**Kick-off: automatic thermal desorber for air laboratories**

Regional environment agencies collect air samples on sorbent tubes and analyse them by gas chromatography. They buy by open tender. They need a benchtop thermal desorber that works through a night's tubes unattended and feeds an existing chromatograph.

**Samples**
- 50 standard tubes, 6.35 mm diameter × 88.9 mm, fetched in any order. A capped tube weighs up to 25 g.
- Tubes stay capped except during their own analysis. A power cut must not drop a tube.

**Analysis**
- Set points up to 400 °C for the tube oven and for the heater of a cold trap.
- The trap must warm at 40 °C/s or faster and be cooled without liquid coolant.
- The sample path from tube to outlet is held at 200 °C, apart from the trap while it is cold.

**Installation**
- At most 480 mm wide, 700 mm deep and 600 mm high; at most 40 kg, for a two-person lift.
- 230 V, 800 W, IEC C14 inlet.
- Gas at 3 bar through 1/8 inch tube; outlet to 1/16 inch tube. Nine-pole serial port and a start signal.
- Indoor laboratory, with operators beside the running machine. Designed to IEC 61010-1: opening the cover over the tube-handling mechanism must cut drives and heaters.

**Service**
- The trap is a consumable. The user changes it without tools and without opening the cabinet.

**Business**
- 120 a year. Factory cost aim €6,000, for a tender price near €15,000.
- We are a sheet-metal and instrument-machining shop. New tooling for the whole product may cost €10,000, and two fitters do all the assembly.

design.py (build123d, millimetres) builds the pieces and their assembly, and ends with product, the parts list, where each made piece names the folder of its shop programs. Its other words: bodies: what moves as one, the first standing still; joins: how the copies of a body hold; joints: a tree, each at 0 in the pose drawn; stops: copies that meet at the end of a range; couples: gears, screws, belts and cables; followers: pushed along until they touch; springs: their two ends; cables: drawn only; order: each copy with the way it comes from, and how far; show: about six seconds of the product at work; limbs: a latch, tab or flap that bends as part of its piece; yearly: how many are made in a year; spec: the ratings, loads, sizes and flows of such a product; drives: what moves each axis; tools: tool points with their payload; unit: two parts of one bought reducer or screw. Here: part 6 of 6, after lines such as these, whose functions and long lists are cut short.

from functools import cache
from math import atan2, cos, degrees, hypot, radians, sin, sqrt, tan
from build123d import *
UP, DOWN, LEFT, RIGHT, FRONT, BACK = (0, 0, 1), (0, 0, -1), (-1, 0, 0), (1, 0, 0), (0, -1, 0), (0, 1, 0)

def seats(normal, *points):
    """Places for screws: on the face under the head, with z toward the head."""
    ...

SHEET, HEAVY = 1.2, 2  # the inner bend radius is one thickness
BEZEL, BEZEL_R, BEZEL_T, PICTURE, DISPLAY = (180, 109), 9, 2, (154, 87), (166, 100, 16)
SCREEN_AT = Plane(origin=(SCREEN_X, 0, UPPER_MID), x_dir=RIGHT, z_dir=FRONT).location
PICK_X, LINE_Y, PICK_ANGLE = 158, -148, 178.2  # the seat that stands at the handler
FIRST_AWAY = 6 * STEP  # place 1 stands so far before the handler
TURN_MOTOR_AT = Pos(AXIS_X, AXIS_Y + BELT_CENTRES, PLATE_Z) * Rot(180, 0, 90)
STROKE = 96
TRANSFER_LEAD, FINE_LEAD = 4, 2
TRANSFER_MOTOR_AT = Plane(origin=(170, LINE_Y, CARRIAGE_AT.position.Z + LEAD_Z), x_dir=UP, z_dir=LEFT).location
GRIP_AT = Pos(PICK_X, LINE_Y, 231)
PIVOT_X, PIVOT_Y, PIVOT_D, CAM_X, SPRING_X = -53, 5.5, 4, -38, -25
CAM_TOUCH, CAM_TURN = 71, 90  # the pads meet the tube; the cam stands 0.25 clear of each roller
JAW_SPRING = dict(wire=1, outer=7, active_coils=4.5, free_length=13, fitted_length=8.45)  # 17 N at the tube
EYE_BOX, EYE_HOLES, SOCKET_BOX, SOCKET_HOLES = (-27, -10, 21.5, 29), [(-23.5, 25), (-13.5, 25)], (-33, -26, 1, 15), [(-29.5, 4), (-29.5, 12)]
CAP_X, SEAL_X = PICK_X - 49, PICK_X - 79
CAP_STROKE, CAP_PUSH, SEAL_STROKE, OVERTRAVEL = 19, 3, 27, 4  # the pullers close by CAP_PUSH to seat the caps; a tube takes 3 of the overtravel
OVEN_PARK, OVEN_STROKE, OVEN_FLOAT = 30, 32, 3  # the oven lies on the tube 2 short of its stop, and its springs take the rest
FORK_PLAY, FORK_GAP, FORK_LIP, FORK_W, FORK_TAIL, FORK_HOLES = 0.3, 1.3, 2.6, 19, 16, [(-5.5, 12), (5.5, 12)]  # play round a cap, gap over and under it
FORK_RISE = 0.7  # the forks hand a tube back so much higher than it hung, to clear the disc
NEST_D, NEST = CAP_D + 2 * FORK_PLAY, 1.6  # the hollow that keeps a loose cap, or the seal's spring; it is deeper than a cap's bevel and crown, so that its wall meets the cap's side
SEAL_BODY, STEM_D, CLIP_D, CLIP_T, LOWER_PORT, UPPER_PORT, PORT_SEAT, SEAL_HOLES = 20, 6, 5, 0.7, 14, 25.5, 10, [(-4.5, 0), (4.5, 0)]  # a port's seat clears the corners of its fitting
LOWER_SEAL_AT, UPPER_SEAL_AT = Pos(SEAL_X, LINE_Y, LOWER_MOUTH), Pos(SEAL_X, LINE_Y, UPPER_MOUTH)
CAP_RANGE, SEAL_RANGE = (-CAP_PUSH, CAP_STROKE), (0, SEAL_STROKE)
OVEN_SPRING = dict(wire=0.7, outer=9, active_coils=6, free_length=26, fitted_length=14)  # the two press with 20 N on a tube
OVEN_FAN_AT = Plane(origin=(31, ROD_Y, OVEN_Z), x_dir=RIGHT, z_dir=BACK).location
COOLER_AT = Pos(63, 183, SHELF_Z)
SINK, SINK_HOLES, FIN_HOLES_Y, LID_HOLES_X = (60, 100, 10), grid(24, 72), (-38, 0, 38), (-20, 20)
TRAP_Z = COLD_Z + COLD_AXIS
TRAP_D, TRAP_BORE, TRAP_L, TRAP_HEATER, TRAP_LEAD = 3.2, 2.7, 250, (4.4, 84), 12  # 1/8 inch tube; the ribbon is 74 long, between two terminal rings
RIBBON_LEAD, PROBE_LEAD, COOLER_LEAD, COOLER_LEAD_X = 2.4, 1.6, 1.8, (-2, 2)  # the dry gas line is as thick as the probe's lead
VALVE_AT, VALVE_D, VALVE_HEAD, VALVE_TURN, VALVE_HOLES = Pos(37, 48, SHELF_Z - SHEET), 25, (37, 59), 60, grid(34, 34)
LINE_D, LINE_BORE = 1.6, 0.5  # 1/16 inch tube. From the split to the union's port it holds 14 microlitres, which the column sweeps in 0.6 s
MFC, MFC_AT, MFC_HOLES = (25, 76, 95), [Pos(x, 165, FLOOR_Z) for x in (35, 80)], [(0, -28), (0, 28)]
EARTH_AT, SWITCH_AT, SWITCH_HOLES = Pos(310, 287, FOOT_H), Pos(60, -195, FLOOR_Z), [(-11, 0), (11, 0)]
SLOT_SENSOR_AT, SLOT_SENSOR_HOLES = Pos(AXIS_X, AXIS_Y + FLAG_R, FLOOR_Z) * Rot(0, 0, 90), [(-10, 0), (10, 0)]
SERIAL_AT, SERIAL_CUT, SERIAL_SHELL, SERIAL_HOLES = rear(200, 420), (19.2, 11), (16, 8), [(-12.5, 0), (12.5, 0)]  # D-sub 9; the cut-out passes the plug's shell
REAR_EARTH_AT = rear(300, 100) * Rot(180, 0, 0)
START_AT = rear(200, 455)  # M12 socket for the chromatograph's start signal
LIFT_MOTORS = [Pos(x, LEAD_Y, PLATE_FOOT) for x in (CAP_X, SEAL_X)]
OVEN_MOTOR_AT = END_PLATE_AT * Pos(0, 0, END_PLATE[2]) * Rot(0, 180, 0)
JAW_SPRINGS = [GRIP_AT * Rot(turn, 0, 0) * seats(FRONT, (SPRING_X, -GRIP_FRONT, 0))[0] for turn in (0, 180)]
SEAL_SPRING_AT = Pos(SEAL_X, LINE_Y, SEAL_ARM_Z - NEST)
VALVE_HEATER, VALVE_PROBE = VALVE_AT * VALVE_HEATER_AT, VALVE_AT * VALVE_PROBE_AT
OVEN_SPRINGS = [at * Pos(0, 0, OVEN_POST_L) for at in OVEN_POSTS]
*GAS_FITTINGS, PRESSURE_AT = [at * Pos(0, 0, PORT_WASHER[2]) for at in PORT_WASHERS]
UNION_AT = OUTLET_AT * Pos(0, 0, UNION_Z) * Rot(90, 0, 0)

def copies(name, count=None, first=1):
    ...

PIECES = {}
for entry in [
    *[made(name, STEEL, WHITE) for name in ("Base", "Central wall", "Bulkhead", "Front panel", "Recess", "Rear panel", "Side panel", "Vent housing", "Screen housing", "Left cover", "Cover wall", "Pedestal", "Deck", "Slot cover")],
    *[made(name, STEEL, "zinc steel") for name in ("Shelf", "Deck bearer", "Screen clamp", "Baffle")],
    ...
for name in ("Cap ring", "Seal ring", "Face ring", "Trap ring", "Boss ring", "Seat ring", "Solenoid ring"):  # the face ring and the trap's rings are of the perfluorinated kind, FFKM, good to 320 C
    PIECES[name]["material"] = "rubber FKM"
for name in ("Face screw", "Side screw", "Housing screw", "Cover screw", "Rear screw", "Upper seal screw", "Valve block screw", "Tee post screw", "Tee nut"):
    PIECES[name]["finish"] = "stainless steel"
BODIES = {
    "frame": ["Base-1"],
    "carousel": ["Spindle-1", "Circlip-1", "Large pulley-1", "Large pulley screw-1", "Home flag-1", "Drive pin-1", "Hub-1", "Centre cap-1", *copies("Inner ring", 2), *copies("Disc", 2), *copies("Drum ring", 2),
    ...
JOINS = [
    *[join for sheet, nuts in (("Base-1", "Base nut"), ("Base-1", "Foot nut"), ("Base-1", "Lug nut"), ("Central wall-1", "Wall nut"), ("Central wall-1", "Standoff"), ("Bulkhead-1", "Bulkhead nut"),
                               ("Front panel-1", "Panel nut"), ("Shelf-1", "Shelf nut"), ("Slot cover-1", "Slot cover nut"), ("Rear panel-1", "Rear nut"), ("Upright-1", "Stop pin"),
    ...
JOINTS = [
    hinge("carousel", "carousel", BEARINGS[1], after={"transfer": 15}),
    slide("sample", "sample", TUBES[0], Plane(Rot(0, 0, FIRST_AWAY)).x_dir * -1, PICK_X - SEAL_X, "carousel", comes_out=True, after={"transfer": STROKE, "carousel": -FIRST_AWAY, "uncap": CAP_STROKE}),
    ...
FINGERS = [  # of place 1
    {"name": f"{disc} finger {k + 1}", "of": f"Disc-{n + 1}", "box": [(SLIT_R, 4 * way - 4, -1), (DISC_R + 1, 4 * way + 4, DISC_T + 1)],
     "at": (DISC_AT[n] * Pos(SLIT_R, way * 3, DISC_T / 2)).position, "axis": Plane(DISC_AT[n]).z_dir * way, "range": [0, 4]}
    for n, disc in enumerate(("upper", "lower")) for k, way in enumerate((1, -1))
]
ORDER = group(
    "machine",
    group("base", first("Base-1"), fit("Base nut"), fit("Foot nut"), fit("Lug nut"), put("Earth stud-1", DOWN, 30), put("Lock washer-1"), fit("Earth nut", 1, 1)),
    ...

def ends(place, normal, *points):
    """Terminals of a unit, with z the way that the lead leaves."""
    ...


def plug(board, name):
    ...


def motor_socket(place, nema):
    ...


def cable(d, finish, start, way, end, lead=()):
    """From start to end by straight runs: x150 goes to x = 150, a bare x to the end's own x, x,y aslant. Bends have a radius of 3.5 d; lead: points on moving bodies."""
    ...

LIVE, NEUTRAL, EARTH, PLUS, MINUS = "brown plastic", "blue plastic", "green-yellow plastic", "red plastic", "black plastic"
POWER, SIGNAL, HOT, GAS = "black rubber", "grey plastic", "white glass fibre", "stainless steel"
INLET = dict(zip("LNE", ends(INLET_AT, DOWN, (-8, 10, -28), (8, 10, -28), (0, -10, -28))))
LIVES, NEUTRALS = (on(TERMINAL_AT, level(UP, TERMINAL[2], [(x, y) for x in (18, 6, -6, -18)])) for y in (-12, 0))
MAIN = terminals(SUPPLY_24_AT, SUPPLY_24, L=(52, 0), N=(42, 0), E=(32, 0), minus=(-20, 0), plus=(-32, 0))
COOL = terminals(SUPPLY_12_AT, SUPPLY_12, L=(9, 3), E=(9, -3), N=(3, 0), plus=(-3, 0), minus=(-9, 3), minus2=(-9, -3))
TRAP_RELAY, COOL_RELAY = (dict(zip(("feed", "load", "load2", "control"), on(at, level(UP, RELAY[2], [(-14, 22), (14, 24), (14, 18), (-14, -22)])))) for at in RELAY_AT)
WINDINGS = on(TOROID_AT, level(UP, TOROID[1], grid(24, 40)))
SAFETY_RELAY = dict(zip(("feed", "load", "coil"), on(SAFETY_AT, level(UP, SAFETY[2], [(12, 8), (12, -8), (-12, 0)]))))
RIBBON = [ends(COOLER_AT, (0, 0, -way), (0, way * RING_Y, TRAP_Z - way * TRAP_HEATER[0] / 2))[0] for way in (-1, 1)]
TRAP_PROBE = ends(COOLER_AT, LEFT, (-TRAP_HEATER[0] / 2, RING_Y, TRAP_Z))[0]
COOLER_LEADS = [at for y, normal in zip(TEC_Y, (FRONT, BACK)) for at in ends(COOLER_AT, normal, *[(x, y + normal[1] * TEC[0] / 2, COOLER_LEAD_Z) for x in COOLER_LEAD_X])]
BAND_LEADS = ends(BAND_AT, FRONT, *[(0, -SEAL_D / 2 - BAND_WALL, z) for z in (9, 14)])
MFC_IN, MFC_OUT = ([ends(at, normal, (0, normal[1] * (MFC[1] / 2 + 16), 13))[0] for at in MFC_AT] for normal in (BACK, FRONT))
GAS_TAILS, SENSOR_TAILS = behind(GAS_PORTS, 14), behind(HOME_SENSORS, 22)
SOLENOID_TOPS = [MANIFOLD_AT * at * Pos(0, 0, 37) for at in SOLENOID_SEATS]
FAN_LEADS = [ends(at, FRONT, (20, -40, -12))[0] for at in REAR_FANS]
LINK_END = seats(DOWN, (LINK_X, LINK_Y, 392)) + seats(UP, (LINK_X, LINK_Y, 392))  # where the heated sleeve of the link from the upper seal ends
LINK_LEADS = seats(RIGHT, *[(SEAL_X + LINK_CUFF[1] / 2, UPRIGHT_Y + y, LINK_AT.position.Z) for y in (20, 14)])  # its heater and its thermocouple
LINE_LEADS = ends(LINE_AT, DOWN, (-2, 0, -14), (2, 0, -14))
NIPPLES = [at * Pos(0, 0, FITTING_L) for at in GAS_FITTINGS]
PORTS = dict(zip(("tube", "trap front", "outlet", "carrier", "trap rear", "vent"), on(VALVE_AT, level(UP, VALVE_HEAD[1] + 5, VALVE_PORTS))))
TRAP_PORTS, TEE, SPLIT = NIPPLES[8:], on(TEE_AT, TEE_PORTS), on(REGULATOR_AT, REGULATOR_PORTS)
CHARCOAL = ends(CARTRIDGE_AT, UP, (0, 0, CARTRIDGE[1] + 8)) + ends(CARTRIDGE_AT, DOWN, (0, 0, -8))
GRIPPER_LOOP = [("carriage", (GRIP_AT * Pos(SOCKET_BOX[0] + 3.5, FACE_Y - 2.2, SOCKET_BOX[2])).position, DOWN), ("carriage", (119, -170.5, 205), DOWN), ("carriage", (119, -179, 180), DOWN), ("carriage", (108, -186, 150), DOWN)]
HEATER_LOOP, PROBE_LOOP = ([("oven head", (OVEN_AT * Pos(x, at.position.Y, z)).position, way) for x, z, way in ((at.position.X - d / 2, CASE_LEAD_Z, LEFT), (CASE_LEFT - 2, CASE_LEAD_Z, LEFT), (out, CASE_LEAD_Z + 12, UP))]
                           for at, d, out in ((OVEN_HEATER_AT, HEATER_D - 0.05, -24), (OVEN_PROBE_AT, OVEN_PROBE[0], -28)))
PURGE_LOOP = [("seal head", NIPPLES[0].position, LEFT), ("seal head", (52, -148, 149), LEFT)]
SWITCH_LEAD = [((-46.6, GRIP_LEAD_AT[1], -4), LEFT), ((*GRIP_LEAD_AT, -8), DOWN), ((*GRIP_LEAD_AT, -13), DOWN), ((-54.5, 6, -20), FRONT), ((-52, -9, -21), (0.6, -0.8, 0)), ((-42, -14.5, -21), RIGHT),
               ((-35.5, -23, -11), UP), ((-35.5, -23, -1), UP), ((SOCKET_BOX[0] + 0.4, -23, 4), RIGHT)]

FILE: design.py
# Rails
#   230 V, 3.5 A: inlet with switch and 6.3 A fuse > terminal block > both supplies, and through the trap relay and the safety relay the transformer
#   Earth: studs on base and rear panel, and a lead to each supply; the other panels are bonded through the masked seats of their screws
#   24 V, 18.7 A: main supply > heater board. Behind its 3 A fuse: main board, solenoids, fans, flow controllers
#   24 V switched, 15.5 A: 20 A fuse > 30 A relay K1 > a fuse for each branch: oven 8 A, valve 4 A, transfer line 2.5 A (its socket bears 4), band 2 A, link 1.5 A,
#     inputs of both solid-state relays 0.5 A, and behind a soft-start transistor the driver board 5 A
#   The cover switch, the watchdog and two 450 C limits each drop K1 and the safety relay, and also block the motors' and the heaters' transistors
#   The controller reads the switched rail back, and starts no run if K1 has not opened
#   12 V, 8.5 A: cooler supply > cooler relay > two coolers in parallel, 6 A.  12 V AC, 12 A for 6 s and then 40 W: transformer > trap heater
#   5 V, 2 A and 3.3 V, 0.8 A: made on the main board for screen, sensors and controller
# Loads and their cables; each board's plug has the name given in plug()
#   Steppers, one DRV8825 module of 2.2 A each: carousel 2 A, transfer 1.2 A, valve 1 A, uncap, seal and oven 0.7 A, grip 0.4 A; four cores each. No brakes, no encoders
#   The grip and valve cables have four more cores, for the cap sensor and the grip switch, and for the valve's two position switches
#   Heaters, one 60 A transistor each, two cores: oven 6.3 A, valve 2.5 A, transfer line 1.7 A, band 1.3 A, link 0.8 A; their thermocouples and the trap's go to the main board
#   The oven's and the trap's thermocouples are duplex, with four cores: the second junction works the limit, without the controller
#   Solenoids of 0.13 A, shut without power: 1 purge gas to the tube, 2 dry gas to the cooler box, 3 trap vent, 4 split. Fan 1 is switched, fans 2 and 3 always run
#   Main board inputs: PNP home sensors 1 to 4 (transfer, uncap, seal, oven), grip switch, the carousel's slot sensor, pressure sensor, two flow controllers
#   Small plugs are keyed by series. Main board: JST XH for 24 V, PH for 5 V, ZH for the ports. Heater board: two-way XH for solenoids and fans,
#     three-way XH for the cover switch, and PH of two, three and four ways for the cooler, trap and safety relays
#   There is no stop button: taking off the left cover or switching off at the inlet cuts all drives and heaters
#   Clips hold the loops of gripper and oven heater; the other cables are tied in looms to adhesive anchors, which are not drawn
# Gas; the 1/16 inch lines meet the 1/8 inch ports with reducing ferrules
#   Purge port > supply gallery > solenoid 1 > flow controller 1 > tube > heated link > valve > trap > valve > solenoid 3 > vent port
#   Supply gallery > solenoid 2 > restrictor > cooler box > purge grommet, all the time that the trap is cold
#   Carrier port > flow controller 2 > valve > trap > valve > tee > liner > outlet union. Split: tee > charcoal > regulator > solenoid 4 > vent port; it takes what the column doesn't
CABLES = [
    # Mains
    cable(2.4, LIVE, INLET["L"], "y x z", LIVES[0]),
    cable(2.4, NEUTRAL, INLET["N"], "y250 z110 x,y z", NEUTRALS[0]),
    cable(2.4, LIVE, LIVES[2], "z60 x,y z", MAIN["L"]),
    cable(2.4, NEUTRAL, NEUTRALS[2], "z66 x318,y282 x,y z", MAIN["N"]),
    cable(2.4, EARTH, INLET["E"], "y263 x y z", EARTH_AT * Pos(0, 0, 12)),
    cable(2.4, EARTH, ends(EARTH_AT, LEFT, (-4, 0, 5))[0], "x296 z72 x272 y260 x y z", MAIN["E"]),
    cable(2.4, EARTH, ends(EARTH_AT, FRONT, (0, -3.5, 5))[0], "y273 z80 x,z y", REAR_EARTH_AT * Pos(0, 0, 12)),
    cable(2.4, EARTH, ends(REAR_EARTH_AT, FRONT, (0, -2, 9))[0], "z150 x,y z", COOL["E"]),
    cable(2.4, LIVE, LIVES[3], "z124 x,y z", COOL["L"]),
    cable(2.4, NEUTRAL, NEUTRALS[3], "z140 x,y z", COOL["N"]),
    cable(2.4, LIVE, LIVES[1], "z56 y x z", TRAP_RELAY["feed"]),
    cable(2.4, LIVE, TRAP_RELAY["load"], "z76 y x z", SAFETY_RELAY["feed"]),
    cable(2.4, LIVE, SAFETY_RELAY["load"], "z86 x y z", WINDINGS[3]),
    cable(2.4, NEUTRAL, NEUTRALS[1], "z60 y174 x316 z80 x y z", WINDINGS[2]),
    # 24 V and the links between the boards
    cable(3.6, PLUS, MAIN["plus"], "z80 y z x", plug("Heater", "supply") * Pos(-4, 0, 0)),
    cable(3.6, MINUS, MAIN["minus"], "z74 y z x", plug("Heater", "supply") * Pos(4, 0, 0)),
    cable(4.5, POWER, plug("Heater", "motors"), "x178 y62 z y x", plug("Driver", "supply")),
    cable(3.5, POWER, plug("Heater", "logic"), "x182 z x", plug("Main", "supply")),
    cable(5, SIGNAL, plug("Main", "heaters"), "x186 y172 z y x", plug("Heater", "control")),
    cable(5, SIGNAL, plug("Main", "drivers"), "x176 y174 z y x", plug("Driver", "control")),
    # Trap and coolers
    cable(RIBBON_LEAD, HOT, RIBBON[0], "z429 y262 x164 y296 z52 x276.5 y z72 x z", WINDINGS[1]),
    cable(RIBBON_LEAD, HOT, RIBBON[1], "z405 y268 x108 z422 x160 y292 z56 x279.5 y z76 x z", WINDINGS[0]),
    cable(2.4, PLUS, COOL["plus"], "z126 y280 z70 x y z", COOL_RELAY["feed"]),
    cable(COOLER_LEAD, PLUS, COOLER_LEADS[0], "y120 z358 x120 y104 z80 y262 x136 z64 x340 y x z", COOL_RELAY["load"]),
    cable(COOLER_LEAD, MINUS, COOLER_LEADS[1], "y120 z362 x120 y296 z84 y276 x304 z118 y x z", COOL["minus"]),
    cable(COOLER_LEAD, PLUS, COOLER_LEADS[2], "y248 z364 x110 z64 y266 x y z", COOL_RELAY["load2"]),
    cable(COOLER_LEAD, MINUS, COOLER_LEADS[3], "y246 x80 y262 z424 x168 y296 z122 x y z", COOL["minus2"]),
    cable(3, SIGNAL, plug("Heater", "trap"), "x202 y94 z74 x y z", TRAP_RELAY["control"]),
    cable(3, SIGNAL, plug("Heater", "coolers"), "x204 y108 x y z", COOL_RELAY["control"]),
    cable(3, SIGNAL, plug("Heater", "safety"), "x y z", SAFETY_RELAY["coil"]),
    # Motors
    cable(4, POWER, motor_socket(TURN_MOTOR_AT, 23), "x238 y-40 z66 x194 y102 z y x", plug("Driver", "carousel")),
    cable(3.5, POWER, motor_socket(TRANSFER_MOTOR_AT, 17), "y-6 z62 y x172 z x", plug("Driver", "transfer")),
    cable(3, POWER, motor_socket(LIFT_MOTORS[0], 11), "y-40 z66 x190 y100 z y x", plug("Driver", "uncap")),
    cable(3, POWER, motor_socket(LIFT_MOTORS[1], 11), "y-40 z70 x194 y90 x170 z y x", plug("Driver", "seal")),
    cable(3, POWER, motor_socket(OVEN_MOTOR_AT, 11), "z192 x112 z222 y46 x144 y x170 z x", plug("Driver", "oven")),
    cable(4, POWER, ends(VALVE_AT, DOWN, (0, 0, -72))[0], "z218 x142 y x182 z x", plug("Driver", "valve")),
    cable(3, POWER, seats(DOWN, (60, -178, 60))[0], "z26 x120 y-132 x198 y-6 z72 y x170 z x", plug("Driver", "grip"), GRIPPER_LOOP),
    # Heaters, solenoids, fans and the cover switch
    cable(3, HOT, seats(UP, (44, -123, 318))[0], "z336 x84 z312 y42 z216 x172 y z x", plug("Heater", "oven"), HEATER_LOOP),
    cable(1.8, HOT, VALVE_HEATER * Pos(0, -2, 2), "x83,y38 z226 y56 x166 z y x", plug("Heater", "valve") * Pos(0, -2.5, 10)),
    cable(1.8, HOT, VALVE_HEATER * Pos(0, 2, 2), "x84,y34.5 z222 y60 x168 z y x", plug("Heater", "valve") * Pos(0, 2.5, 10)),
    cable(3, HOT, LINK_LEADS[0], "x100 y4 x110,y26 y48 z210 x172 y z x", plug("Heater", "link")),
    cable(3, POWER, LINE_LEADS[0], "y258 z y x", plug("Heater", "line")),
    cable(3, HOT, BAND_LEADS[1], "y-172 x104 z314 x78 y40 z212 x174 z y x", plug("Heater", "band")),
    cable(3, POWER, SOLENOID_TOPS[0], "z286 y72 z214 x90 y48 x142 y192 x180 z y x", plug("Heater", "solenoid 1")),
    cable(3, POWER, SOLENOID_TOPS[1], "z290 y64 z218 x138 y200 x176 z y x", plug("Heater", "solenoid 2")),
    cable(3, POWER, SOLENOID_TOPS[2], "z290 y294 z72 y266 x170 z y x", plug("Heater", "solenoid 3")),
    cable(3, POWER, SOLENOID_TOPS[3], "z286 y250 z80 y280 x174 y z x", plug("Heater", "solenoid 4")),
    cable(3, POWER, ends(OVEN_FAN_AT, BACK, (0, 20, 5))[0], "z188 x86 y44 z212 x176 z178 y z x", plug("Heater", "fan 1")),
    cable(3, POWER, FAN_LEADS[0], "z410 y264 z434 x176 y294 z y x", plug("Heater", "fan 2")),
    cable(3, POWER, FAN_LEADS[1], "z388 x176 y z x", plug("Heater", "fan 3")),
    cable(3, POWER, ends(SWITCH_AT, BACK, (0, 8, 5))[0], "y-172 x36 z62 y-44 x188 y z x", plug("Heater", "cover")),
    # Sensors
    cable(1.6, HOT, seats(UP, (38, -126, 316))[0], "z330 y-60 z314 y10 x104 z222 y50 x138 z x166 y x", plug("Main", "oven"), PROBE_LOOP),
    cable(2, HOT, BAND_LEADS[0], "y-174 z318 y-2 x108 z226 y50 x134 z x166 y x", plug("Main", "band")),
    cable(2, HOT, VALVE_PROBE * Pos(0, 0, 3), "z440 x88 y38 z224 y62 x134 z x166 y x", plug("Main", "valve")),
    cable(2, HOT, LINK_LEADS[1], "x103 y-30 x109,y-12 y16 x116,y32 y58 z222 x142 z x166 y x", plug("Main", "link")),
    cable(2, HOT, LINE_LEADS[1], "y240 z484 y z x", plug("Main", "line")),
    cable(PROBE_LEAD, HOT, TRAP_PROBE, "x51 y268 z438 x168 y z x", plug("Main", "trap")),
    cable(2.5, SIGNAL, SENSOR_TAILS[0], "z26 x62 y-4 x108 z84 y58 x136 z x168 y x", plug("Main", "home 1")),
    cable(2.5, SIGNAL, SENSOR_TAILS[1], "y-2 z208 y50 x146 z402 x168 y z x", plug("Main", "home 2")),
    cable(2.5, SIGNAL, SENSOR_TAILS[2], "y4 x116 z220 y42 x170 y86 z258 y z x", plug("Main", "home 3")),
    cable(2.5, SIGNAL, SENSOR_TAILS[3], "y48 z184 x82 z204 x150 z398 x170 y110 z y x", plug("Main", "home 4")),
    cable(2.5, SIGNAL, ends(SLOT_SENSOR_AT, BACK, (0, 10, 3.5))[0], "x230 y-6 z62 x198 y98 z250 y z x", plug("Main", "slot")),
    cable(2.5, SIGNAL, PRESSURE_AT * Pos(0, 0, 28), "x62 y116 z378 x108 y258 z430 x168 z y x", plug("Main", "pressure")),
    cable(3.5, SIGNAL, MFC_AT[0] * Pos(0, 0, MFC[2] + 6), "z184 x110 y62 z214 x138 y x172 z x", plug("Main", "flow 1")),
    cable(3.5, SIGNAL, MFC_AT[1] * Pos(0, 0, MFC[2] + 6), "z138 y258 z74 x136 z x172 y x", plug("Main", "flow 2")),
    # Display, lamp and the sockets at the rear
    cable(3.5, SIGNAL, ends(SCREEN_AT, DOWN, (0, -36, -DISPLAY[2] - 5))[0], "y z x", plug("Main", "display")),
    cable(3, POWER, plug("Lamp", "supply"), "y150 x196 z y x", plug("Main", "lamp")),
    cable(3, SIGNAL, ends(SERIAL_AT, DOWN, (0, 0, -SHEET - 5))[0], "y262 z444 y z x", plug("Main", "serial")),
    cable(3, SIGNAL, ends(START_AT, DOWN, (0, 0, -14))[0], "y262 z480 y z x", plug("Main", "start")),
    # Gas: purge and carrier in, through the tube, the valve and the trap, and out
    cable(1.6, GAS, GAS_TAILS[0], "y236 x16 z150 y108 x z y", NIPPLES[6]),
    cable(3.2, GAS, GAS_TAILS[1], "y250 x,z y", MFC_IN[1]),
    cable(1.6, GAS, NIPPLES[2], "z172 x58 y232 z x y", MFC_IN[0]),
    cable(1.6, "white plastic", seats(BACK, (26, -104, 163))[0], "y80 x,z y", MFC_OUT[0], PURGE_LOOP),
    cable(1.6, "white plastic", ends(COOLER_AT, BACK, (TRAP_LEAD, SINK[1] / 2 - 4, TRAP_Z))[0], "y252 z396 x68,z382 z188 y x z", NIPPLES[3]),
    cable(4, HOT, NIPPLES[1], "y-20 x,y14 y z", LINK_END[0]),
    cable(1.6, GAS, LINK_END[1], "z439 x,y z", PORTS["tube"]),
    cable(1.6, GAS, PORTS["trap front"], "z443 x,y36 z y", TRAP_PORTS[0]),
    cable(1.6, GAS, PORTS["trap rear"], "z446 x87.5,y32.5 z352 x,y80 y256 z382 y z", TRAP_PORTS[1]),
    cable(1.6, GAS, PORTS["carrier"], "z439 y29 x78 x91,y33 z348 x122 y102 z x y", MFC_OUT[1]),
    cable(1.6, GAS, PORTS["outlet"], "z440 x,y,z452 z", TEE[0]),
    cable(1.6, GAS, PORTS["vent"], "z441 x93.5,y36 z180 y x z", NIPPLES[4]),
    cable(1.6, GAS, TEE[1], "y68 z446 x85.5,y42 z300 y x z", CHARCOAL[0]),
    cable(1.6, GAS, CHARCOAL[1], "z88 y236 x z y", SPLIT[0]),
    cable(1.6, GAS, SPLIT[1], "y x z", NIPPLES[5]),
    cable(1.6, GAS, NIPPLES[7], "y253 x90 z x y", GAS_TAILS[2]),
    # On the gripper
    *[{"d": d, "finish": finish, "through": [["carriage", (GRIP_AT * Pos(point)).position, way] for point, way in points]} for d, finish, points in (
        (1.6, POWER, [((EYE_BOX[0], -15.5, 33), LEFT), ((-31, -20, 31), (0, -0.6, -0.8)), ((-29.5, -22, SOCKET_BOX[3]), DOWN)]),
        (3, POWER, [((CAM_X, -12.5, -43), FRONT), ((-38.5, -21, -33), UP), ((-38.5, -21.5, 1), UP), ((SOCKET_BOX[0], -21.5, 8), RIGHT)]),  # the motor's four cores
        *[(1, finish, [(Vector(point) + (side, side, side), way) for point, way in SWITCH_LEAD]) for side, finish in ((-0.4, PLUS), (0.4, MINUS))],
    )],
]


def gas(inlet, outlet, **valves):
    return {"of": "nitrogen", "bar": 3, "in": (inlet * Pos(0, 0, -1)).position, "out": (outlet * Pos(0, 0, -1)).position, "bore": 0.8, **valves}


product = {
    "name": "Automatic thermal desorber, 50 tubes",
    "yearly": 120,
    "pieces": PIECES,
    "bodies": BODIES,
    "joins": JOINS,
    "joints": JOINTS,
    "stops": [
        {"joint": joint, "at": at, "between": list(pair)}
        for joint, limits, ends in (
            ("transfer", (0, STROKE), [("Transfer block-1", buffer) for buffer in copies("Buffer", 2)]),
            ("uncap", CAP_RANGE, [("Cap block-1", pin) for pin in copies("Stop pin", 2)]),
            ("lower puller", CAP_RANGE, [("Cap block-2", pin) for pin in copies("Stop pin", 4, 3)]),
            ("seal", SEAL_RANGE, [("Seal block-1", pin) for pin in copies("Stop pin", 6, 5)]),
            ("seal overtravel", (0, OVERTRAVEL), [("Seal clip-1", "Slide arm-3"), ("Lower seal-1", "Slide arm-3")]),
            ("oven", (0, OVEN_STROKE), [("Yoke bush-1", "End plate-1"), ("Yoke bush-1", "Upright-1")]),
            ("oven overtravel", (0, OVEN_FLOAT), [("Oven clip-1", "Yoke-1"), ("Oven post-1", "Yoke-1")]),
        )
        for at, pair in zip(limits, ends)
    ],
    "couples": [
        {"follows": "carousel rotor", "drive": "carousel", "between": ["Small pulley-1", "Large pulley-1"], "belt": "Belt-1"},
        {"follows": "transfer rotor", "drive": "transfer", "ratio": -360 / TRANSFER_LEAD, "between": ["Transfer spindle-1", "Transfer nut-1"], "unit": True},
        {"follows": "cap rotor", "drive": "uncap", "ratio": -360 / FINE_LEAD, "between": ["Cap spindle-1", "Cap nut-1"], "unit": True},
        {"follows": "lower puller", "drive": "cap rotor", "ratio": -FINE_LEAD / 360, "between": ["Cap nut-2", "Cap spindle-1"], "unit": True},
        {"follows": "seal rotor", "drive": "seal", "ratio": -360 / FINE_LEAD, "between": ["Seal spindle-1", "Seal nut-1"], "unit": True},
        {"follows": "oven rotor", "drive": "oven", "ratio": -360 / FINE_LEAD, "between": ["Oven spindle-1", "Oven nut-1"], "unit": True},
    ],
    "limbs": FINGERS,
    "followers": [
        *[{"joint": joint, "between": [roller, "Cam-1"], "toward": 1} for joint, roller in zip(("rear jaw", "front jaw"), copies("Roller outer ring", 2))],
        {"joint": "plunger", "between": ["Grip plunger-1", "Jaw-1"], "toward": 1},
        *[{"joint": finger["name"], "between": [finger["name"], "Tube-1"], "toward": -1} for finger in FINGERS],
    ],

    "springs": [
        *[{"copy": f"Jaw spring-{k + 1}", "from": ["carriage", at.position], "to": [jaw, (at * Pos(0, 0, JAW_SPRING["fitted_length"])).position]} for k, (at, jaw) in enumerate(zip(JAW_SPRINGS, ("rear jaw", "front jaw")))],
        {"copy": "Seal spring-1", "from": ["seal slide", SEAL_SPRING_AT.position], "to": ["seal head", (LOWER_SEAL_AT * Pos(0, 0, -SEAL_BODY)).position]},
        *[{"copy": f"Oven spring-{k + 1}", "from": ["oven head", at.position], "to": ["oven", (at * Pos(0, 0, OVEN_SPRING["fitted_length"])).position]} for k, at in enumerate(OVEN_SPRINGS)],
    ],
    "drives": [
        {"joint": "carousel", "by": ["Carousel motor-1", "Carousel rotor-1"], "rated": 2, "peak": 4, "speed": 40},
        {"joint": "transfer", "by": ["Transfer motor-1", "Transfer spindle-1"], "rated": 50, "peak": 150, "speed": 60},
        {"joint": "grip", "by": ["Grip motor-1", "Grip shaft-1"], "rated": 0.55, "peak": 0.7, "speed": 75},
        {"joint": "uncap", "by": ["Cap motor-1", "Cap spindle-1"], "rated": 60, "peak": 110, "speed": 15},
        {"joint": "seal", "by": ["Seal motor-1", "Seal spindle-1"], "rated": 75, "peak": 110, "speed": 15},
        {"joint": "oven", "by": ["Oven motor-1", "Oven spindle-1"], "rated": 40, "peak": 110, "speed": 20},
        {"joint": "valve", "by": ["Valve-1", "Valve rotor-1"], "rated": 1.2, "peak": 1.5, "speed": 150},
    ],
    "tools": [{"on": "Gripper body-1", "at": GRIP_AT.position, "payload_kg": 0.025}],
    "cables": CABLES,
    "order": ORDER,
    "show": [
        {"move": {"transfer": STROKE}, "seconds": 0.6},
        {"move": {"carousel": -FIRST_AWAY, "seal": SEAL_STROKE, "oven": OVEN_PARK, "valve": VALVE_TURN}, "seconds": 1.5},
        {"move": {"seal": 0, "oven": 0, "valve": 0}, "seconds": 0.7},
        {"move": {"transfer": 0}, "seconds": 0.8},
        {"move": {"grip": CAM_TOUCH}, "seconds": 0.5},
        {"move": {"transfer": PICK_X - CAP_X, "sample": PICK_X - CAP_X}, "seconds": 1},
        {"move": {"uncap": CAP_STROKE, "upper cap": CAP_STROKE - FORK_GAP - NEST + FORK_RISE, "lower cap": CAP_STROKE - FORK_GAP - NEST - FORK_RISE}, "seconds": 1},
    ],
    "spec": {
        "grams": 32000,
        "volts": 230,
        "watts": 800,
        "size": [428, 614, 543],
        "flows": [
            gas(PORTS["tube"], PORTS["trap front"], open={"valve": 0}, shut={"valve": VALVE_TURN}),  # the tube is desorbed into the trap
            gas(PORTS["carrier"], PORTS["trap rear"], open={"valve": VALVE_TURN}, shut={"valve": 0}),  # the trap is flushed backwards
            gas(*TRAP_PORTS),
            gas(TEE[0], UNION_AT * Pos(0, 0, 21), bore=LINE_BORE),
        ],
        "hot": {"Oven heater-1": 400, "Trap heater-1": 400, "Valve heater-1": 250, "Band heater-1": 200, "Link heater-1": 200},  # at 400 C the trap heater's air gap passes about 36 W to the cold block
    },
}
